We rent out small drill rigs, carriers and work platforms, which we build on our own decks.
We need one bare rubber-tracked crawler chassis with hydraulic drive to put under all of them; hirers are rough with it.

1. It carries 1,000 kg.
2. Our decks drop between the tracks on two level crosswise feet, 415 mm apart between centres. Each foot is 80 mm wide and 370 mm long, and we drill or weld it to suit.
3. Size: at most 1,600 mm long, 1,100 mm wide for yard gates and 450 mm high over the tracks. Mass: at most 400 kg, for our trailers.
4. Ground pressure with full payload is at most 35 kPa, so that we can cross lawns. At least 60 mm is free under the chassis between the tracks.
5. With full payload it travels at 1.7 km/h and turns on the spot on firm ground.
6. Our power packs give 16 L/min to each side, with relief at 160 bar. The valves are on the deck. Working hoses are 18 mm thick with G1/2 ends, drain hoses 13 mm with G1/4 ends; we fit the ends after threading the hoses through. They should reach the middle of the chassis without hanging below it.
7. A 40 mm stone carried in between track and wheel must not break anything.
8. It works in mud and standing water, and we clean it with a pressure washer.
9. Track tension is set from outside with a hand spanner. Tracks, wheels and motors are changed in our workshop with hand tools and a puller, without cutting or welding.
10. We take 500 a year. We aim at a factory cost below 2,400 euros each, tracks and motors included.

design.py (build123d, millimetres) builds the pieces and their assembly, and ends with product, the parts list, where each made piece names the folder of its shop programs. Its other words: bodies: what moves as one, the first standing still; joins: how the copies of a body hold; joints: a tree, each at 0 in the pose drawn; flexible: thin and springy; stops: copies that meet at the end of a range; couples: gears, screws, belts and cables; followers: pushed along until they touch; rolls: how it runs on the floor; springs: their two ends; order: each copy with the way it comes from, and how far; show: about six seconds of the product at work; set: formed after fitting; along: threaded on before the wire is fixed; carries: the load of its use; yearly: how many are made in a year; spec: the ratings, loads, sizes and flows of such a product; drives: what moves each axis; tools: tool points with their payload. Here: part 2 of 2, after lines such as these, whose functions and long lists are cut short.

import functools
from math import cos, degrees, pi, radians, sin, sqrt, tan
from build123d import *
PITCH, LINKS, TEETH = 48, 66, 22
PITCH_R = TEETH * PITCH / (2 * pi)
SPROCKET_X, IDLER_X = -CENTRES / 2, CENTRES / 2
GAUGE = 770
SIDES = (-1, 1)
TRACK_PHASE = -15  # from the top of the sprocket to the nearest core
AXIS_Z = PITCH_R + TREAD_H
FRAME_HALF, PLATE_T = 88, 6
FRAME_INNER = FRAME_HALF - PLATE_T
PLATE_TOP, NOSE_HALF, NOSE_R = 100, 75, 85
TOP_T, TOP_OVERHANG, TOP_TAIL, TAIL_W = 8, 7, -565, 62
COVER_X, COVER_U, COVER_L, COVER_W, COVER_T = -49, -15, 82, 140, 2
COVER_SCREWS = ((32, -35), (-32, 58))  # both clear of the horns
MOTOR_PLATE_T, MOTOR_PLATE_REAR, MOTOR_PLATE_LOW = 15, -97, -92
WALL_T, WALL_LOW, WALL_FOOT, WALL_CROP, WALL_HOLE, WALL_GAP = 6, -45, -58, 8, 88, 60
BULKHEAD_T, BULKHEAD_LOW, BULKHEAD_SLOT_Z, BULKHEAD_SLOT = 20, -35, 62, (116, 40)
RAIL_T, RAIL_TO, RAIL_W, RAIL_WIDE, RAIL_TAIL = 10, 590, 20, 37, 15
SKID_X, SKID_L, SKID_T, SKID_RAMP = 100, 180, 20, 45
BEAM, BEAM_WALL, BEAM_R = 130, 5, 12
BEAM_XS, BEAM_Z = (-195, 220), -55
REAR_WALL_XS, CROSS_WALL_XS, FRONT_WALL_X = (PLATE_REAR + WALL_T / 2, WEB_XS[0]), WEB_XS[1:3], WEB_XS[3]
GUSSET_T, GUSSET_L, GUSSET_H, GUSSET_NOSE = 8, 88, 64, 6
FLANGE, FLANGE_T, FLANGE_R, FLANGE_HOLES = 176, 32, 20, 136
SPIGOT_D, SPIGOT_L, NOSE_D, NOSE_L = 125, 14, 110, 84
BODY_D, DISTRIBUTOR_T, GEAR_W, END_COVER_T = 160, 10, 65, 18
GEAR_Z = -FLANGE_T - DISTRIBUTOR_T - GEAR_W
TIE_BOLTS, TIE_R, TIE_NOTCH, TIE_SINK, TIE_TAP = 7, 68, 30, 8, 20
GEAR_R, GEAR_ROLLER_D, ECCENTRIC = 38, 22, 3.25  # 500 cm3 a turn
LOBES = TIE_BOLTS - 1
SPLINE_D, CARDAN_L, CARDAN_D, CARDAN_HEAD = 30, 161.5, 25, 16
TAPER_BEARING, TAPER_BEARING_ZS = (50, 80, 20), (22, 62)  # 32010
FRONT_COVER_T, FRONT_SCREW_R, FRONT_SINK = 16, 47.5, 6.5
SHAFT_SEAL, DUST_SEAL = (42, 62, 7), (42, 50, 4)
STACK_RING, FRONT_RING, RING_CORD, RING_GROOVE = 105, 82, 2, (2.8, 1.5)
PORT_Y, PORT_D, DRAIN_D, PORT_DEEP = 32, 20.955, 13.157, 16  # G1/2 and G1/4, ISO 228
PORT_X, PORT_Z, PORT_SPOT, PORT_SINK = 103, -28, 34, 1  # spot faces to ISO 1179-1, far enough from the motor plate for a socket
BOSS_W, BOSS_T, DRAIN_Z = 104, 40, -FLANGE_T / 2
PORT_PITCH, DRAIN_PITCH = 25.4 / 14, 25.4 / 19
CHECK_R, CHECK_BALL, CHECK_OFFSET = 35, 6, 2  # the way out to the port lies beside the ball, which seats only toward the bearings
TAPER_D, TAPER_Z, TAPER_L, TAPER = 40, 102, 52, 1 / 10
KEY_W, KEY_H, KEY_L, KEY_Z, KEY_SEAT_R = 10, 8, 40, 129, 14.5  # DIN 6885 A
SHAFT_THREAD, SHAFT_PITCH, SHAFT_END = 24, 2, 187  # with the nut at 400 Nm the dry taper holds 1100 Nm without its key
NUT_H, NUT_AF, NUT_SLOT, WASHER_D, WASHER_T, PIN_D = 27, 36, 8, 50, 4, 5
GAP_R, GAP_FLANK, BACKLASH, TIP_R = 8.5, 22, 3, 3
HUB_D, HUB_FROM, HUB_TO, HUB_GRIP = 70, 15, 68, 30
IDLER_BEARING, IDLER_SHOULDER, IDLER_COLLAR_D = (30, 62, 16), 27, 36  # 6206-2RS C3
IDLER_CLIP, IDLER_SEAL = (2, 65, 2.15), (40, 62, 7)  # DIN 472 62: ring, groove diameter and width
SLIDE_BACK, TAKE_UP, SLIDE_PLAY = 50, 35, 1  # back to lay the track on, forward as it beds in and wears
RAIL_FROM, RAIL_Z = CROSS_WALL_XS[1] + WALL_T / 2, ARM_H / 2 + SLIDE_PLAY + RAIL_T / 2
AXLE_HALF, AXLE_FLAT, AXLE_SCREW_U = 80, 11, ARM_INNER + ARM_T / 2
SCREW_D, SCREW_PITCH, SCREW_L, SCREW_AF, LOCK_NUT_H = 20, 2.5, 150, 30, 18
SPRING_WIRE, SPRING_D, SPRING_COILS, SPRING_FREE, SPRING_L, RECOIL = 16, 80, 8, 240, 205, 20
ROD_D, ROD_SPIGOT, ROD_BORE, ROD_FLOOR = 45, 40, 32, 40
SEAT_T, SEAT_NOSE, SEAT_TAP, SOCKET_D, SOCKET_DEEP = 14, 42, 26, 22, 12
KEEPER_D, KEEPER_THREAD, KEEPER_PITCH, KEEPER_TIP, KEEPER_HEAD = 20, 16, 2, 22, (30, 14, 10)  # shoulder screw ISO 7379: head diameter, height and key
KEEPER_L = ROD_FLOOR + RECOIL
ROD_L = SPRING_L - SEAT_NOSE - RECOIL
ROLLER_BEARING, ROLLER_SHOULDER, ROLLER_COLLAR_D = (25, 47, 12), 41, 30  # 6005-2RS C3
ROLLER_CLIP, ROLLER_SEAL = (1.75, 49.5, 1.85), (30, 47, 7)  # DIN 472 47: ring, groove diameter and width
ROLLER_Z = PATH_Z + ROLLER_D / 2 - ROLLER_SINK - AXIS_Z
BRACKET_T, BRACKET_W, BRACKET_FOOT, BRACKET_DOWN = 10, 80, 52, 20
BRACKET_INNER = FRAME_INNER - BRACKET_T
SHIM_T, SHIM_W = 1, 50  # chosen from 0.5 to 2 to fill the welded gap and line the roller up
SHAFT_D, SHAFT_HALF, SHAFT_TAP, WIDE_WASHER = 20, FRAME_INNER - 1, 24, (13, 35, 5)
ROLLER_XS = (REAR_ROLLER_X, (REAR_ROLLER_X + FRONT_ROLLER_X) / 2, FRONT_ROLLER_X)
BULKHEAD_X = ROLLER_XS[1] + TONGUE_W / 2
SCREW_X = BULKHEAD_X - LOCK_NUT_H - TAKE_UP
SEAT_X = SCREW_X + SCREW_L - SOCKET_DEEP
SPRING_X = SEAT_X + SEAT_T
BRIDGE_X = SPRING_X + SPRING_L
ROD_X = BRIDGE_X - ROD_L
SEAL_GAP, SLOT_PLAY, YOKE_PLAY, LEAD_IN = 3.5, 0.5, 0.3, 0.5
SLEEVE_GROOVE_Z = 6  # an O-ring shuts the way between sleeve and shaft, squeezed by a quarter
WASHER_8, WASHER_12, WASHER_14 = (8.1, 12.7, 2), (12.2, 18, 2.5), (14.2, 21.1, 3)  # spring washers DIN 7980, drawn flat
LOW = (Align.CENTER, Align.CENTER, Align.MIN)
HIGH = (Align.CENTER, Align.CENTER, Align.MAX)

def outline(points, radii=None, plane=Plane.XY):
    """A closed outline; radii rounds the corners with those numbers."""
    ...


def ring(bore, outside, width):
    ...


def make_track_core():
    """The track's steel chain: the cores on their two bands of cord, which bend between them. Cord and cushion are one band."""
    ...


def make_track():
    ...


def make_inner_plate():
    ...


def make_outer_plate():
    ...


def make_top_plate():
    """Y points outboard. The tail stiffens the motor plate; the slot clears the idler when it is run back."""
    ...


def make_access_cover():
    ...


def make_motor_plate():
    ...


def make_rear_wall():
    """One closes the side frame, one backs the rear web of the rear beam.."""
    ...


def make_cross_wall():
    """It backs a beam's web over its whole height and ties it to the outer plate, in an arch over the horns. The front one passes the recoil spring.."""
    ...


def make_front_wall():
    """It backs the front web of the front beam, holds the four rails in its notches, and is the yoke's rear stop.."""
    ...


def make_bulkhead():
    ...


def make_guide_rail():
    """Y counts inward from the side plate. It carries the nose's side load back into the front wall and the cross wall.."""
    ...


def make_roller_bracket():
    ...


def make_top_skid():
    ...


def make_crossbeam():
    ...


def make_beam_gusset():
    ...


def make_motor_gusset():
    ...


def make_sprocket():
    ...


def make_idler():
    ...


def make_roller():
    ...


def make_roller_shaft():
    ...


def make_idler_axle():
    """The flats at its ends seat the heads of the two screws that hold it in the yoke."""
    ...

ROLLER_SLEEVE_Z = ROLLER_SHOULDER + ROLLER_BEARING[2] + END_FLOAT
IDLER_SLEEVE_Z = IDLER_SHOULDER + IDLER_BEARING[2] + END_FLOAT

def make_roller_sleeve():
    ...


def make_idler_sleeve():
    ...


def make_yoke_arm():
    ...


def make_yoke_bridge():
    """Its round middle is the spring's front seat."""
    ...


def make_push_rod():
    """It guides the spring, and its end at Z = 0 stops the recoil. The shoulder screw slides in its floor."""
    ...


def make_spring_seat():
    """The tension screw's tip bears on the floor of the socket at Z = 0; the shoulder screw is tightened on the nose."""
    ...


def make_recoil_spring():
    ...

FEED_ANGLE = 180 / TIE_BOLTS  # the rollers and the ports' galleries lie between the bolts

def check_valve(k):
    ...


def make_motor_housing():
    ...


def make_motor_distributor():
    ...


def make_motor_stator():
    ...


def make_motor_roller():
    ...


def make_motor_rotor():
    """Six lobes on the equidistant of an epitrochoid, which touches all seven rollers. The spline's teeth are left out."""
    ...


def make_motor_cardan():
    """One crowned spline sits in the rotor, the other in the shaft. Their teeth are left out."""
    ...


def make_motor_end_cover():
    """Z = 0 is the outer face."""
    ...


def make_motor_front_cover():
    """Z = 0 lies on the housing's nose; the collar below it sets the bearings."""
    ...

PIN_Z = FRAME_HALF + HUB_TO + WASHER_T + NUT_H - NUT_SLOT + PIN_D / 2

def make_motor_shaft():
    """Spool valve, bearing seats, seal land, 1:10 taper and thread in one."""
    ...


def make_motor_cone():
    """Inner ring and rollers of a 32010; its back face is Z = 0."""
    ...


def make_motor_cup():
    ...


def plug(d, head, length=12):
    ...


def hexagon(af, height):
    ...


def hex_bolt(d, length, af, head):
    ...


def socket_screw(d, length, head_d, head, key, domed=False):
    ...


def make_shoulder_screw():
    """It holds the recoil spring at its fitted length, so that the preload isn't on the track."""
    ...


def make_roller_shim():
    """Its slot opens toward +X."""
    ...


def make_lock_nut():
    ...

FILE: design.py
def make_castle_nut():
    with BuildPart() as piece:
        add(hexagon(NUT_AF, NUT_H - NUT_SLOT))
        Cylinder(NUT_AF / 2 - 1, NUT_H, align=LOW)
        Hole(SHAFT_THREAD / 2)
        with Locations((0, 0, NUT_H)):
            with PolarLocations(NUT_AF / 2, 6):
                Box(NUT_AF / 2, PIN_D + 0.5, NUT_SLOT, align=HIGH, mode=Mode.SUBTRACT)
    return piece.part


def make_split_pin():
    """Along X, with its eye at one end and its legs spread round the nut's crown at the other."""
    r, crown = PIN_D / 2 - 0.15, NUT_AF / 2 - 0.8
    with BuildPart() as piece:
        Cylinder(r, 2 * crown + 4, rotation=(0, 90, 0))
        with Locations((crown + 3.9, 0, 0)):
            Torus(2.7, 1.2)
        with Locations((-crown - 1.2, 0, 0)):
            Box(1.8, 14, 3)
    return piece.part


def make_key():
    with BuildPart() as piece:
        with BuildSketch(Plane.YZ):
            SlotOverall(KEY_L, KEY_W, rotation=90)
        extrude(amount=KEY_H)
    return piece.part


def bearing_rings(d, big, w):
    """The inner ring, and the outer ring with balls and seals."""
    split = d + 0.32 * (big - d)
    return ring(d, split, w), ring(split + 0.1, big, w)


def circlip(bore, clip):
    with BuildPart() as piece:
        with BuildSketch():
            Circle(clip[1] / 2)
            with Locations((0.7, 0)):
                Circle(bore / 2 - 2.4, mode=Mode.SUBTRACT)
            with PolarLocations(bore / 2 - 2.2, 2, -14, 56):
                Circle(3.2)
                Circle(1.25, mode=Mode.SUBTRACT)
            with Locations((bore / 2, 0)):
                Rectangle(bore / 3, bore / 9, mode=Mode.SUBTRACT)
        extrude(amount=clip[0])
    return piece.part


def lip_seal(d, big, w):
    """A radial shaft seal, open toward Z = 0, with its lip drawn 0.2 onto the shaft."""
    r, out = d / 2, big / 2
    t = min(1.5, (out - r) / 3)
    points = [(out, 0), (out, w), (r + 0.4, w), (r + 0.4, w / 2), (r - 0.2, w / 4), (r + 0.4, 0.5), (r + 0.4 + t, 0.5), (r + 0.4 + t, w - t), (out - t, w - t), (out - t, 0)]
    with BuildPart() as piece:
        revolve(outline(points, plane=Plane.XZ), Axis.Z)
    return piece.part


def o_ring(bore):
    with BuildPart() as piece:
        Torus((bore + RING_CORD) / 2, RING_CORD / 2)
    return piece.part


# ================================================================ Places
def at(side, x, out=0, z=0):
    """A point of a side frame: out from the middle of its track, z over the axles."""
    return (x, side * (GAUGE / 2 + out), AXIS_Z + z)


def axle(side, x, out=0, z=0):
    """Z points outboard."""
    return Plane(at(side, x, out, z), x_dir=(1, 0, 0), z_dir=(0, side, 0)).location


def upright(side, x, out, z, thickness):
    """For a plate that stands along the track, with its middle at out."""
    return Pos(at(side, x, out, z)) * Rot(90, 0, 0) * Pos(0, 0, -thickness / 2)


def lying(side, x, out, z, thickness, toward=1):
    """For a plate that lies with its underside at z and its Y outboard, or inboard."""
    return Pos(at(side, x, out, z + thickness / 2)) * Rot(0 if side * toward > 0 else 180, 0, 0) * Pos(0, 0, -thickness / 2)


def across(side, x):
    """Z points forward along the tensioner, Y up."""
    return Plane(at(side, x), x_dir=(0, 1, 0), z_dir=(1, 0, 0)).location


def athwart(side, x):
    """For a wall with its middle at x, its X outboard and its Y up."""
    return Plane(at(side, x), x_dir=(0, side, 0), z_dir=(side, 0, 0)).location * Pos(0, 0, -WALL_T / 2)


def ends(wheels, z):
    """At both ends of each wheel, z from its middle, with Z pointing out of the bore."""
    return [wheel * Rot(turn, 0, 0) * Pos(0, 0, z) for wheel in wheels for turn in (0, 180)]


def in_motors(*places):
    return [axle(s, SPROCKET_X, -FRAME_HALF) * place for s in SIDES for place in places]


def on_shafts(place):
    """Turned with the sprocket so that its gaps take the cores."""
    return [axle(s, SPROCKET_X, -FRAME_HALF) * Rot(0, 0, SHAFT_TURN[s]) * place for s in SIDES]


def circle_of(count, r, z, start=0):
    return [Rot(0, 0, start + k * 360 / count) * Pos(r, 0, z) for k in range(count)]


SHAFT_TURN = {s: s * (degrees((TRACK_PHASE + BACKLASH / 2) / PITCH_R) - 90) for s in SIDES}  # every bar of the wrap lies on the flank that drives it forward
TRACKS = [Pos(at(s, 0)) for s in SIDES]
IDLERS = [axle(s, IDLER_X) for s in SIDES]
ROLLERS = [axle(s, x, 0, ROLLER_Z) for s in SIDES for x in ROLLER_XS]
ORBITS = [axle(s, SPROCKET_X, -FRAME_HALF) * Rot(0, 0, -LOBES * SHAFT_TURN[s]) for s in SIDES]
ROTORS = [orbit * Pos(ECCENTRIC, 0, GEAR_Z + 0.02) * Rot(0, 0, TIE_BOLTS * SHAFT_TURN[s]) for s, orbit in zip(SIDES, ORBITS)]
FLIP = Rot(180, 0, 0)

if __name__ == "__main__":
    def copies(piece, places):
        return [place * piece for place in places]

    def on(washer, seats):
        return [seat * Pos(0, 0, washer[2]) for seat in seats]

    roller_inner, roller_outer = bearing_rings(*ROLLER_BEARING)
    idler_inner, idler_outer = bearing_rings(*IDLER_BEARING)
    roller_clip_z, idler_clip_z = ROLLER_SHOULDER + ROLLER_BEARING[2], IDLER_SHOULDER + IDLER_BEARING[2]
    taper_seats = (Pos(0, 0, TAPER_BEARING_ZS[0] + TAPER_BEARING[2]) * FLIP, Pos(0, 0, TAPER_BEARING_ZS[1]))
    ring_low = RING_GROOVE[1] - RING_CORD / 2
    hub_end, sleeve_ring_z = FRAME_HALF + HUB_TO, SLEEVE_GROOVE_Z + RING_GROOVE[0] / 2
    cover_seats = [Pos(at(s, COVER_X + x, COVER_U + u, PLATE_TOP + TOP_T + COVER_T)) for s in SIDES for x, u in COVER_SCREWS]
    motor_seats = in_motors(*(p * FLIP for p in circle_of(4, FLANGE_HOLES / sqrt(2), -FLANGE_T, 45)))
    roller_seats = ends(ROLLERS, FRAME_INNER + WIDE_WASHER[2])
    axle_seats = [p * Pos(AXLE_FLAT, 0, 0) * Rot(0, 90, 0) for p in ends(IDLERS, AXLE_SCREW_U)]
    assembly = Compound(children=[
        *copies(make_inner_plate(), [upright(s, 0, PLATE_T / 2 - FRAME_HALF, 0, PLATE_T) for s in SIDES]),  # Inner plate
        *copies(make_outer_plate(), [upright(s, 0, FRAME_HALF - PLATE_T / 2, 0, PLATE_T) for s in SIDES]),  # Outer plate
        *copies(make_top_plate(), [lying(s, 0, 0, PLATE_TOP, TOP_T) for s in SIDES]),  # Top plate
        *copies(make_motor_plate(), [upright(s, SPROCKET_X, MOTOR_PLATE_T / 2 - FRAME_HALF, 0, MOTOR_PLATE_T) for s in SIDES]),  # Motor plate
        *copies(make_rear_wall(), [athwart(s, x) for s in SIDES for x in REAR_WALL_XS]),  # Rear wall
        *copies(make_cross_wall(), [athwart(s, x) for s in SIDES for x in CROSS_WALL_XS]),  # Cross wall
        *copies(make_front_wall(), [athwart(s, FRONT_WALL_X) for s in SIDES]),  # Front wall
        *copies(make_bulkhead(), [across(s, BULKHEAD_X) for s in SIDES]),  # Bulkhead
        *copies(make_guide_rail(), [lying(s, 0, u * FRAME_INNER, v * RAIL_Z - RAIL_T / 2, RAIL_T, toward=-u) for s in SIDES for u in SIDES for v in SIDES]),  # Guide rail
        *copies(make_roller_bracket(), [upright(s, x, u * (FRAME_INNER - BRACKET_T / 2), ROLLER_Z, BRACKET_T) for s in SIDES for u in SIDES for x in ROLLER_XS]),  # Roller bracket
        *copies(make_top_skid(), [upright(s, SKID_X, 0, PLATE_TOP + TOP_T, SKID_T) for s in SIDES]),  # Top skid
        *copies(make_crossbeam(), [Pos(x, 0, AXIS_Z + BEAM_Z) for x in BEAM_XS]),  # Crossbeam
        *copies(make_beam_gusset(), [Pos(at(s, x, -FRAME_HALF, BEAM_Z + BEAM / 2)) * Rot(0, 0, -90 * s) * Rot(90, 0, 0) * Pos(0, 0, -GUSSET_T / 2) for s in SIDES for x in BEAM_XS]),  # Beam gusset
        *copies(make_motor_gusset(), [lying(s, BEAM_XS[0] - BEAM / 2, -FRAME_HALF, -NOSE_HALF, GUSSET_T) * Rot(0, 0, 180) for s in SIDES]),  # Motor gusset
        *copies(make_access_cover(), [lying(s, COVER_X, COVER_U, PLATE_TOP + TOP_T, COVER_T) for s in SIDES]),  # Access cover
        *copies(ring(*WASHER_8), cover_seats + axle_seats),  # Spring washer M8
        *copies(socket_screw(8, 12, 14, 4.4, 5, domed=True), on(WASHER_8, cover_seats)),  # Cover screw
        *copies(make_motor_housing(), in_motors(Pos())),  # Motor housing
        *copies(make_motor_distributor(), in_motors(Pos(0, 0, GEAR_Z + GEAR_W))),  # Motor distributor
        *copies(make_motor_stator(), in_motors(Pos(0, 0, GEAR_Z))),  # Motor stator
        *copies(make_motor_roller(), in_motors(*circle_of(TIE_BOLTS, GEAR_R, GEAR_Z + 0.02, FEED_ANGLE))),  # Motor roller
        *copies(make_motor_end_cover(), in_motors(Pos(0, 0, GEAR_Z - END_COVER_T))),  # Motor end cover
        *copies(hex_bolt(10, 100, 16, 6.4), in_motors(*(p * FLIP for p in circle_of(TIE_BOLTS, TIE_R, GEAR_Z - END_COVER_T + TIE_SINK)))),  # Motor tie bolt
        *copies(o_ring(STACK_RING), in_motors(*(Pos(0, 0, z) for z in (GEAR_Z - ring_low, GEAR_Z + GEAR_W + ring_low, -FLANGE_T - ring_low)))),  # Motor O-ring
        *copies(o_ring(FRONT_RING), in_motors(Pos(0, 0, NOSE_L - ring_low))),  # Motor front O-ring
        *copies(make_motor_front_cover(), in_motors(Pos(0, 0, NOSE_L))),  # Motor front cover
        *copies(socket_screw(6, 20, 10, 6, 5), in_motors(*circle_of(6, FRONT_SCREW_R, NOSE_L + FRONT_COVER_T - FRONT_SINK))),  # Motor front screw
        *copies(lip_seal(*SHAFT_SEAL), in_motors(Pos(0, 0, NOSE_L))),  # Motor shaft seal
        *copies(lip_seal(*DUST_SEAL), in_motors(Pos(0, 0, NOSE_L + FRONT_COVER_T) * FLIP)),  # Motor dust seal
        *copies(make_motor_cup(), in_motors(*taper_seats)),  # Motor bearing cup
        *copies(make_motor_cone(), in_motors(*taper_seats)),  # Motor bearing cone
        *copies(Sphere(CHECK_BALL / 2), in_motors(*(check_valve(k) for k in SIDES))),  # Motor check ball
        *copies(plug(PORT_D, 26), in_motors(*(Pos(PORT_X, k * PORT_Y, PORT_Z) * Rot(0, 90, 0) for k in SIDES))),  # Port plug
        *copies(plug(DRAIN_D, 18), in_motors(Pos(-FLANGE / 2, 0, DRAIN_Z) * Rot(0, -90, 0))),  # Drain plug
        *copies(make_motor_shaft(), on_shafts(Pos())),  # Motor shaft
        *copies(make_motor_cardan(), [orbit * Pos(0, 0, GEAR_Z + 0.25) for orbit in ORBITS]),  # Motor cardan
        *copies(make_motor_rotor(), ROTORS),  # Motor rotor
        *copies(ring(*WASHER_14), motor_seats),  # Spring washer M14
        *copies(socket_screw(14, 50, 21, 14, 12), on(WASHER_14, motor_seats)),  # Motor screw
        *copies(make_key(), on_shafts(Pos(KEY_SEAT_R, 0, KEY_Z))),  # Key
        *copies(make_sprocket(), on_shafts(Pos(0, 0, FRAME_HALF))),  # Sprocket
        *copies(ring(SHAFT_THREAD + 1, WASHER_D, WASHER_T), on_shafts(Pos(0, 0, hub_end))),  # Sprocket washer
        *copies(make_castle_nut(), on_shafts(Pos(0, 0, hub_end + WASHER_T))),  # Castle nut
        *copies(make_split_pin(), on_shafts(Pos(0, 0, PIN_Z))),  # Split pin
        *copies(make_roller(), ROLLERS),  # Roller
        *copies(make_roller_shaft(), ROLLERS),  # Roller shaft
        *copies(roller_inner, ends(ROLLERS, ROLLER_SHOULDER)),  # Roller bearing inner
        *copies(roller_outer, ends(ROLLERS, ROLLER_SHOULDER)),  # Roller bearing outer
        *copies(circlip(ROLLER_BEARING[1], ROLLER_CLIP), ends(ROLLERS, roller_clip_z + 0.05)),  # Roller circlip
        *copies(make_roller_sleeve(), ends(ROLLERS, ROLLER_SLEEVE_Z)),  # Roller sleeve
        *copies(o_ring(SHAFT_D), ends(ROLLERS, ROLLER_SLEEVE_Z + sleeve_ring_z)),  # Roller O-ring
        *copies(lip_seal(*ROLLER_SEAL), ends(ROLLERS, roller_clip_z + SEAL_GAP)),  # Roller seal
        *copies(make_roller_shim(), ends(ROLLERS, BRACKET_INNER - SHIM_T)),  # Roller shim
        *copies(ring(*WIDE_WASHER), ends(ROLLERS, FRAME_INNER)),  # Roller washer
        *copies(ring(*WASHER_12), roller_seats),  # Spring washer M12
        *copies(hex_bolt(12, 25, 18, 7.5), on(WASHER_12, roller_seats)),  # Roller bolt
        *copies(make_idler(), IDLERS),  # Idler
        *copies(make_idler_axle(), IDLERS),  # Idler axle
        *copies(idler_inner, ends(IDLERS, IDLER_SHOULDER)),  # Idler bearing inner
        *copies(idler_outer, ends(IDLERS, IDLER_SHOULDER)),  # Idler bearing outer
        *copies(circlip(IDLER_BEARING[1], IDLER_CLIP), ends(IDLERS, idler_clip_z + 0.05)),  # Idler circlip
        *copies(make_idler_sleeve(), ends(IDLERS, IDLER_SLEEVE_Z)),  # Idler sleeve
        *copies(o_ring(IDLER_BEARING[0]), ends(IDLERS, IDLER_SLEEVE_Z + sleeve_ring_z)),  # Idler O-ring
        *copies(lip_seal(*IDLER_SEAL), ends(IDLERS, idler_clip_z + SEAL_GAP)),  # Idler seal
        *copies(make_yoke_arm(), ends(IDLERS, AXLE_SCREW_U)),  # Yoke arm
        *copies(socket_screw(8, 40, 13, 8, 6), on(WASHER_8, axle_seats)),  # Axle screw
        *copies(make_yoke_bridge(), [across(s, BRIDGE_X) for s in SIDES]),  # Yoke bridge
        *copies(make_push_rod(), [across(s, ROD_X) for s in SIDES]),  # Push rod
        *copies(make_recoil_spring(), [across(s, SPRING_X) for s in SIDES]),  # Recoil spring
        *copies(make_spring_seat(), [across(s, SEAT_X) for s in SIDES]),  # Spring seat
        *copies(make_shoulder_screw(), [across(s, ROD_X + ROD_FLOOR) for s in SIDES]),  # Shoulder screw
        *copies(hex_bolt(SCREW_D, SCREW_L, SCREW_AF, 12.5), [across(s, SCREW_X) * FLIP for s in SIDES]),  # Tension screw
        *copies(make_lock_nut(), [across(s, BULKHEAD_X) * FLIP for s in SIDES]),  # Lock nut
        *copies(make_track(), TRACKS),  # Track
        *copies(make_track_core(), TRACKS),  # Track core
    ])


# ================================================================ Product
HAND = {-1: "right", 1: "left"}
FRAME_PAINT = "#0c0c0e gloss paint"
MOTOR_PAINT = "#2c2e34 paint"
MOTOR = "orbital (cycloidal) hydraulic wheel motor 500 cm3, 120 bar rated, 160 bar peak, 40 mm taper shaft"
TRACK = "steel-cored rubber track 200 x 48 x 66, with tooth pockets, hardened cores and 32 steel cords"
MOTOR_FIXED = {"Motor housing": 1, "Motor distributor": 1, "Motor stator": 1, "Motor roller": TIE_BOLTS, "Motor end cover": 1, "Motor tie bolt": TIE_BOLTS,
               "Motor O-ring": 3, "Motor front O-ring": 1, "Motor front cover": 1, "Motor front screw": 6, "Motor shaft seal": 1, "Motor dust seal": 1,
               "Motor bearing cup": 2, "Motor check ball": 2, "Port plug": 2, "Drain plug": 1}
MOTOR_MOVING = {"Motor shaft": 1, "Motor bearing cone": 2, "Motor cardan": 1, "Motor rotor": 1}
SLIDE_TURN = 360 / SCREW_PITCH


def of(name, k, each=1):
    """The copies of a piece that belong to side or wheel number k, counted from 0."""
    return [f"{name}-{k * each + n + 1}" for n in range(each)]


def one(name, k):
    return f"{name}-{k + 1}"


def made(folder, material="structural steel S355", finish=FRAME_PAINT, **more):
    return {"folder": folder, "material": material, "finish": finish, **more}


def in_motor(grams, material="steel", finish="steel", **more):
    return {"bought": MOTOR, "material": material, "finish": finish, "grams": grams, **more}


def spring_washer(d, grams):
    return {"bought": f"spring washer DIN 7980 M{d}", "material": "spring steel", "finish": "blackened steel", "grams": grams}


def tapped(d, pitch, start, end, male=False):
    return {"male": male, "d": d, "pitch": pitch, "from": list(start), "to": list(end)}


def put(names, way=None, travel=0, **more):
    step = {"put": names if isinstance(names, list) else [names], **more}
    return {**step, "from": list(way), "travel": travel} if way else step


bodies, joins, joints, couples, followers, stops, springs, drives, wheels = {"frame": []}, [], [], [], [], [], [], [], []
welding, fitting, tracking = [], [], []
UP, DOWN, FORWARD, BACK = (0, 0, 1), (0, 0, -1), (1, 0, 0), (-1, 0, 0)


def wheel(kind, k, shaft, side):
    """Bearings, clips, sleeves and seals of one idler or roller: its turning copies, its fixed copies and its steps."""
    inner, outer, clip, sleeve, gland, seal = (of(f"{kind} {n}", k, 2) for n in ("bearing inner", "bearing outer", "circlip", "sleeve", "O-ring", "seal"))
    shell, steps = one(kind, k), []
    for end, way in enumerate(((0, side, 0), (0, -side, 0))):
        steps += [put([inner[end], outer[end]], way, 60), put(clip[end], way, 60), put(seal[end], way, 60),
                  {"group": sleeve[end], "steps": [put(sleeve[end]), put(gland[end], way, 20)]}, put(f"@{sleeve[end]}", way, 60)]
        joins.extend([[outer[end], shell, "press"], [seal[end], shell, "press"], [clip[end], shell, "snap"]])
    return [shell, *outer, *clip, *seal], [shaft, *inner, *sleeve, *gland], [put(shell), put(shaft, (0, side, 0), 170), *steps]

for k, s in enumerate(SIDES):
    hand, outward, inward = HAND[s], (0, s, 0), (0, -s, 0)
    inner, outer, top, motor_plate, front_wall, bulkhead, skid, brace, cover = (one(n, k) for n in (
        "Inner plate", "Outer plate", "Top plate", "Motor plate", "Front wall", "Bulkhead", "Top skid", "Motor gusset", "Access cover"))
    rails, brackets, gussets, beams = of("Guide rail", k, 4), of("Roller bracket", k, 6), of("Beam gusset", k, 2), of("Crossbeam", 0, 2)
    cross_walls = of("Cross wall", k, 2)
    walls = [*of("Rear wall", k, 2), *cross_walls, bulkhead, front_wall]

    # The frame: built up on its top plate in a jig, with a gauge between the rails; MAG fillet welds
    joins += [[a, b, "weld"] for a, b in [
        *((n, inner) for n in (*rails[:2], *brackets[:3], *walls, motor_plate, top, brace, *beams, *gussets)),
        *((n, outer) for n in (*rails[2:], *brackets[3:], *walls, top)),
        *((n, top) for n in walls),
        *((n, wall_copy) for n in rails for wall_copy in (front_wall, cross_walls[1])),
        (motor_plate, top), (motor_plate, walls[0]), (skid, top), (brace, motor_plate), (brace, beams[0]), *zip(gussets, beams)]]
    welding += [{"group": f"{hand} side frame", "steps": [
        put(top), put(walls, DOWN, 30), put(rails[:2], inward, 50), put(rails[2:], outward, 50), put([inner, outer], DOWN, 240),
        put(motor_plate, DOWN, 30), put(brackets, DOWN, 50), put(skid, UP, 30)]}]

    track, chain = one("Track", k), one("Track core", k)

    # The drive
    motor = {n: of(n, k, each) for n, each in {**MOTOR_FIXED, **MOTOR_MOVING}.items()}
    shaft, cardan, rotor, sprocket = (one(n, k) for n in ("Motor shaft", "Motor cardan", "Motor rotor", "Sprocket"))
    key, washer, nut, pin = (one(n, k) for n in ("Key", "Sprocket washer", "Castle nut", "Split pin"))
    bodies[f"{hand} sprocket"] = [shaft, *motor["Motor bearing cone"], key, sprocket, washer, nut, pin]
    bodies[f"{hand} cardan"], bodies[f"{hand} rotor"] = [cardan], [rotor]
    joints += [{"name": f"{hand} drive", "type": "hinge", "on": "frame", "moves": f"{hand} sprocket", "at": at(s, SPROCKET_X), "axis": [0, 1, 0]},
               {"name": f"{hand} orbit", "type": "hinge", "on": f"{hand} sprocket", "moves": f"{hand} cardan", "at": at(s, SPROCKET_X, GEAR_Z + CARDAN_L - FRAME_HALF), "axis": [0, 1, 0]},
               {"name": f"{hand} rotor", "type": "hinge", "on": f"{hand} cardan", "moves": f"{hand} rotor", "at": tuple(ROTORS[k].position), "axis": [0, 1, 0]}]
    couples += [{"follows": f"{hand} orbit", "drive": f"{hand} drive", "ratio": -TIE_BOLTS, "between": [cardan, shaft], "unit": True},
                {"follows": f"{hand} rotor", "drive": f"{hand} drive", "ratio": TIE_BOLTS, "between": [rotor, cardan], "unit": True}]
    joins += [[cone, shaft, "press"] for cone in motor["Motor bearing cone"]] + [[one("Motor shaft seal", k), one("Motor front cover", k), "press"]]
    radial = (on_shafts(Pos(1, 0, 0))[k].position - on_shafts(Pos())[k].position).normalized()
    drives += [{"joint": f"{hand} drive", "by": [one("Motor housing", k), shaft], "rated": 800, "peak": 1050, "speed": 192, "brake": False}]

    # The idler in its yoke
    axle_copy, arms, axle_screws = one("Idler axle", k), of("Yoke arm", k, 2), of("Axle screw", k, 2)
    bridge, rod, screw, lock = (one(n, k) for n in ("Yoke bridge", "Push rod", "Tension screw", "Lock nut"))
    spring, seat, keeper = (one(n, k) for n in ("Recoil spring", "Spring seat", "Shoulder screw"))
    bodies[f"{hand} idler"], fixed, idler_steps = wheel("Idler", k, axle_copy, s)
    axle_washers = of("Spring washer M8", len(SIDES) + k, 2)
    bodies[f"{hand} yoke"] = [bridge, rod, *arms, *axle_washers, *axle_screws, *fixed, spring]
    bodies[f"{hand} spring seat"] = [seat, keeper]
    bodies[f"{hand} tension screw"], bodies[f"{hand} lock nut"] = [screw], [lock]
    joins += [[n, bridge, "weld"] for n in (rod, *arms)]
    joints += [{"name": f"{hand} tension", "type": "screw", "on": "frame", "moves": f"{hand} tension screw", "at": at(s, BULKHEAD_X), "axis": FORWARD, "pitch": SCREW_PITCH,
                "range": [-SLIDE_BACK * SLIDE_TURN, TAKE_UP * SLIDE_TURN], "after": {f"{hand} lock": -TAKE_UP * SLIDE_TURN}, "holds_by": [lock, bulkhead]},
               {"name": f"{hand} lock", "type": "screw", "on": f"{hand} tension screw", "moves": f"{hand} lock nut", "at": at(s, BULKHEAD_X), "axis": FORWARD, "pitch": SCREW_PITCH,
                "range": [-TAKE_UP * SLIDE_TURN, 0]},
               {"name": f"{hand} slide", "type": "slide", "on": "frame", "moves": f"{hand} yoke", "at": at(s, IDLER_X), "axis": FORWARD, "range": [-SLIDE_BACK, TAKE_UP]},
               {"name": f"{hand} recoil", "type": "slide", "on": f"{hand} yoke", "moves": f"{hand} spring seat", "at": at(s, ROD_X), "axis": FORWARD, "range": [0, RECOIL]},
               {"name": f"{hand} idler", "type": "hinge", "on": f"{hand} yoke", "moves": f"{hand} idler", "at": at(s, IDLER_X), "axis": [0, 1, 0]}]
    springs += [{"copy": spring, "from": [f"{hand} spring seat", at(s, SPRING_X)], "to": [f"{hand} yoke", at(s, BRIDGE_X)]}]
    # Beyond its range the screw only leaves its socket, and can be turned right out
    followers += [{"joint": f"{hand} slide", "between": [seat, screw], "toward": -1}]  # the track's pull keeps the seat on the screw
    stops += [{"joint": f"{hand} slide", "at": -SLIDE_BACK, "between": [arms[0], front_wall]},
              {"joint": f"{hand} recoil", "at": 0, "between": [keeper, rod]}, {"joint": f"{hand} recoil", "at": RECOIL, "between": [seat, rod]}]
    couples += [{"follows": f"{hand} idler", "drive": f"{hand} drive", "between": [one("Idler", k), sprocket], "belt": chain}]
    wheels += [[f"{hand} drive", sprocket]]  # it rolls on its track, which runs round with it and lies on the floor

    # The rollers
    for n, x in enumerate(ROLLER_XS):
        r, name = k * len(ROLLER_XS) + n, f"{hand} roller {n + 1}"
        bodies[name], _, steps = wheel("Roller", r, one("Roller shaft", r), s)
        joints += [{"name": name, "type": "hinge", "on": "frame", "moves": name, "at": at(s, x, 0, ROLLER_Z), "axis": [0, 1, 0]}]
        couples += [{"follows": name, "drive": f"{hand} drive", "between": [one("Roller", r), sprocket], "belt": track}]
        fitting += [{"group": name, "steps": steps}, put(f"@{name}", DOWN, 90), put(of("Roller shim", r, 2), BACK, 40)]
        for w, locking, bolt, way in zip(of("Roller washer", r, 2), of("Spring washer M12", r, 2), of("Roller bolt", r, 2), (outward, inward)):
            fitting += [put(w, way, 20), put(locking, way, 20), put(bolt, way, 30)]

    fitting = [{"group": f"{hand} tensioner", "steps": [put(screw), put(lock, FORWARD, SCREW_L)]}, put(f"@{hand} tensioner", BACK, 100), *fitting,
               {"group": f"{hand} idler", "steps": idler_steps},
               {"group": f"{hand} yoke", "steps": [put(bridge), put(rod, BACK, 30), put(arms, FORWARD, 30),
                                                   # The spring is closed up in a press; the shoulder screw goes in at 200 Nm, with thread lock
                                                   put(spring, BACK, ROD_L + 10), put(seat, BACK, 40), put(keeper, FORWARD, 230), put(f"@{hand} idler", FORWARD, 60),
                                                   put(axle_washers, FORWARD, 20), put(axle_screws, FORWARD, 50)]},
               put(f"@{hand} yoke", FORWARD, 540),
               put([c for names in motor.values() for c in names], inward, 200),
               put(of("Spring washer M14", k, 4), inward, 110), put(of("Motor screw", k, 4), inward, 160),
               put(key, radial, 20), put(sprocket, outward, 90), put(washer, outward, 40), put(nut, outward, 40), put(pin, radial, 50),
               put(cover, UP, 20), put(of("Spring washer M8", k, 2), UP, 20), put(of("Cover screw", k, 2), UP, 20)]
    # The track is laid round sprocket and idler with the yoke run back, and set to 15 mm of sag
    tracking += [put([track, chain], in_place="wound")]

welding += [put("@right side frame"), put(of("Crossbeam", 0, 2), (0, 1, 0), 40), put("@left side frame", (0, 1, 0), 40),
            put(of("Beam gusset", 0, 4), UP, 20), put(of("Motor gusset", 0, 2), DOWN, 60)]

product = {
    "name": "Rubber-tracked crawler chassis, 1 t",
    "yearly": 500,
    "pieces": {
        "Inner plate": made("inner_plate"),
        "Outer plate": made("outer_plate"),
        "Top plate": made("top_plate"),
        "Motor plate": made("motor_plate"),
        "Rear wall": made("rear_wall"),
        "Cross wall": made("cross_wall"),
        "Front wall": made("front_wall"),
        "Bulkhead": made("bulkhead", threads=[tapped(SCREW_D, SCREW_PITCH, (0, 0, 0), (0, 0, BULKHEAD_T))]),
        "Guide rail": made("guide_rail"),
        "Roller bracket": made("roller_bracket"),
        "Top skid": made("top_skid"),
        "Crossbeam": made("crossbeam"),
        "Beam gusset": made("beam_gusset"),
        "Motor gusset": made("motor_gusset"),
        "Access cover": made("access_cover", "steel DC01", "zinc steel"),
        "Cover screw": {"bought": "ISO7380 M8x12", "finish": "blackened steel"},
        "Spring washer M8": spring_washer(8, 1),
        "Spring washer M12": spring_washer(12, 3),
        "Spring washer M14": spring_washer(14, 4),
        "Motor housing": in_motor(10100, "ductile iron", MOTOR_PAINT, threads=[
            *(tapped(10, 1.5, p.position, p.position + (0, 0, TIE_TAP)) for p in circle_of(TIE_BOLTS, TIE_R, -FLANGE_T)),
            *(tapped(6, 1, p.position, p.position - (0, 0, 14)) for p in circle_of(6, FRONT_SCREW_R, NOSE_L)),
            *(tapped(PORT_D, PORT_PITCH, (PORT_X, k * PORT_Y, PORT_Z), (PORT_X - PORT_DEEP, k * PORT_Y, PORT_Z)) for k in SIDES),
            tapped(DRAIN_D, DRAIN_PITCH, (-FLANGE / 2, 0, DRAIN_Z), (PORT_DEEP - FLANGE / 2, 0, DRAIN_Z))]),
        "Motor distributor": in_motor(1430, finish=MOTOR_PAINT),
        "Motor stator": in_motor(6300, "ductile iron", MOTOR_PAINT),
        "Motor roller": in_motor(190),
        "Motor end cover": in_motor(2200, "ductile iron", MOTOR_PAINT),
        "Motor tie bolt": in_motor(72, finish=MOTOR_PAINT, threads=[tapped(10, 1.5, (0, 0, -100), (0, 0, -74), male=True)]),
        "Motor O-ring": in_motor(1, "rubber NBR", "black rubber"),
        "Motor front O-ring": in_motor(1, "rubber NBR", "black rubber"),
        "Motor front cover": in_motor(800, "ductile iron", MOTOR_PAINT),
        "Motor front screw": in_motor(7, finish="blackened steel", threads=[tapped(6, 1, (0, 0, -20), (0, 0, 0), male=True)]),
        "Motor shaft seal": in_motor(16, "rubber NBR", "black rubber"),
        "Motor dust seal": in_motor(3, "rubber NBR", "black rubber"),
        "Motor bearing cup": in_motor(130),
        "Motor bearing cone": in_motor(230),
        "Motor check ball": in_motor(1),
        "Port plug": in_motor(5, "HDPE", "black plastic", threads=[tapped(PORT_D, PORT_PITCH, (0, 0, -12), (0, 0, 0), male=True)]),
        "Drain plug": in_motor(18, finish=MOTOR_PAINT, threads=[tapped(DRAIN_D, DRAIN_PITCH, (0, 0, -12), (0, 0, 0), male=True)]),
        "Motor shaft": in_motor(2040, threads=[tapped(SHAFT_THREAD, SHAFT_PITCH, (0, 0, SHAFT_END), (0, 0, TAPER_Z + TAPER_L), male=True)]),
        "Motor cardan": in_motor(670),
        "Motor rotor": in_motor(690),
        "Motor screw": {"bought": "ISO4762 M14x50", "finish": "blackened steel"},
        "Key": {"bought": "parallel key DIN 6885 A 10 x 8 x 40", "material": "steel", "finish": "steel", "grams": 24},
        "Sprocket": made("sprocket", "alloy steel 42CrMo4"),
        "Sprocket washer": {"bought": "hardened washer 25 x 50 x 4", "material": "steel", "finish": "blackened steel", "grams": 46},
        "Castle nut": {"bought": "castle nut DIN 935 M24 x 2", "material": "steel", "finish": "blackened steel", "grams": 125,
                       "threads": [tapped(SHAFT_THREAD, SHAFT_PITCH, (0, 0, 0), (0, 0, NUT_H))]},
        "Split pin": {"bought": "split pin ISO 1234 5 x 45", "material": "mild steel S235", "finish": "zinc steel", "grams": 8, "set": True},
        "Roller": made("roller", "steel C45"),
        "Roller shaft": made("roller_shaft", "steel C45", "zinc steel"),
        "Roller bearing inner": {"bought": "ball bearing 6005-2RS C3 25 x 47 x 12", "material": "steel", "finish": "steel", "grams": 25},
        "Roller bearing outer": {"bought": "ball bearing 6005-2RS C3 25 x 47 x 12", "material": "steel", "finish": "steel", "grams": 55},
        "Roller circlip": {"bought": "circlip DIN 472 47 x 1.75", "material": "spring steel", "finish": "blackened steel", "grams": 7, "flexible": True},
        "Roller sleeve": made("roller_sleeve", "steel C45", "zinc steel"),
        "Roller O-ring": {"bought": "ORING 20x2", "material": "rubber NBR"},
        "Roller seal": {"bought": "shaft seal DIN 3760 AS 30 x 47 x 7", "material": "rubber NBR", "finish": "black rubber", "grams": 11},
        "Roller shim": {"bought": "slotted shim 50 x 50 x 1 for M20", "material": "stainless steel 304", "finish": "steel", "grams": 14},
        "Roller washer": {"bought": "hardened clamping washer DIN 6340 13 x 35 x 5", "material": "steel", "finish": "blackened steel", "grams": 32},
        "Roller bolt": {"bought": "ISO4017 M12x25", "finish": "blackened steel"},
        "Idler": made("idler", "alloy steel 42CrMo4"),
        "Idler axle": made("idler_axle", "steel C45", "zinc steel"),
        "Idler bearing inner": {"bought": "ball bearing 6206-2RS C3 30 x 62 x 16", "material": "steel", "finish": "steel", "grams": 60},
        "Idler bearing outer": {"bought": "ball bearing 6206-2RS C3 30 x 62 x 16", "material": "steel", "finish": "steel", "grams": 140},
        "Idler circlip": {"bought": "circlip DIN 472 62 x 2", "material": "spring steel", "finish": "blackened steel", "grams": 11, "flexible": True},
        "Idler sleeve": made("idler_sleeve", "steel C45", "zinc steel"),
        "Idler O-ring": {"bought": "ORING 30x2", "material": "rubber NBR"},
        "Idler seal": {"bought": "shaft seal DIN 3760 AS 40 x 62 x 7", "material": "rubber NBR", "finish": "black rubber", "grams": 19},
        "Yoke arm": made("yoke_arm"),
        "Axle screw": {"bought": "ISO4762 M8x40", "finish": "blackened steel"},
        "Yoke bridge": made("yoke_bridge"),
        "Push rod": made("push_rod"),
        "Recoil spring": made("recoil_spring", "spring steel"),
        "Spring seat": made("spring_seat", "steel C45", "zinc steel", threads=[tapped(KEEPER_THREAD, KEEPER_PITCH, (0, 0, SEAT_T + SEAT_NOSE), (0, 0, SEAT_T + SEAT_NOSE - SEAT_TAP))]),
        "Shoulder screw": {"bought": "shoulder screw ISO 7379 20 x 60, M16", "material": "steel", "finish": "blackened steel", "grams": 250,
                           "threads": [tapped(KEEPER_THREAD, KEEPER_PITCH, (0, 0, -KEEPER_L - KEEPER_TIP), (0, 0, -KEEPER_L), male=True)]},
        "Tension screw": {"bought": "ISO4017 M20x150", "finish": "zinc steel"},
        "Lock nut": {"bought": "ISO4032 M20", "finish": "zinc steel"},
        "Track": {"bought": TRACK, "material": "rubber NR", "finish": "#34373e rubber", "grams": 17300},
        "Track core": {"bought": TRACK, "material": "steel", "finish": "blackened steel", "grams": 22100},
    },
    "bodies": bodies,
    "joins": joins,
    "joints": joints,
    "couples": couples,
    "followers": followers,
    "stops": stops,
    "springs": springs,
    # Supply: oil from the upper machine's pump, 14.5 L/min to each motor for 1.7 km/h, 120 bar rated, relief at 160 bar.
    # Each motor has two G1/2 working ports and a G1/4 drain, plugged as sold.
    # Travel and counterbalance valves, hoses and the stop button belong to the upper machine; its hoses go through the holes of the rear crossbeam.
    # The chassis has no cable, board, brake or sensor: shut valves hold it, and it creeps on a slope.
    "drives": drives,
    "rolls": {"along": FORWARD, "wheels": wheels},
    "tools": [{"on": "Crossbeam-1", "at": [0, 0, AXIS_Z + BEAM_Z + BEAM / 2], "payload_kg": 1000}],  # the load lies on both beams
    "carries": [{"on": of("Crossbeam", 0, 2), "newtons": 9810}],
    "order": welding + fitting + tracking,
    "show": [{"move": {"roll": TEETH * PITCH}, "seconds": 3}, {"move": {"roll": 0}, "seconds": 3}],
    "spec": {"size": [1448, 970, 392], "grams": 345000,
             "mates": [[housing, port] for housing in of("Motor housing", 0, 2) for port in ("G1/2", "G1/4")]},
}
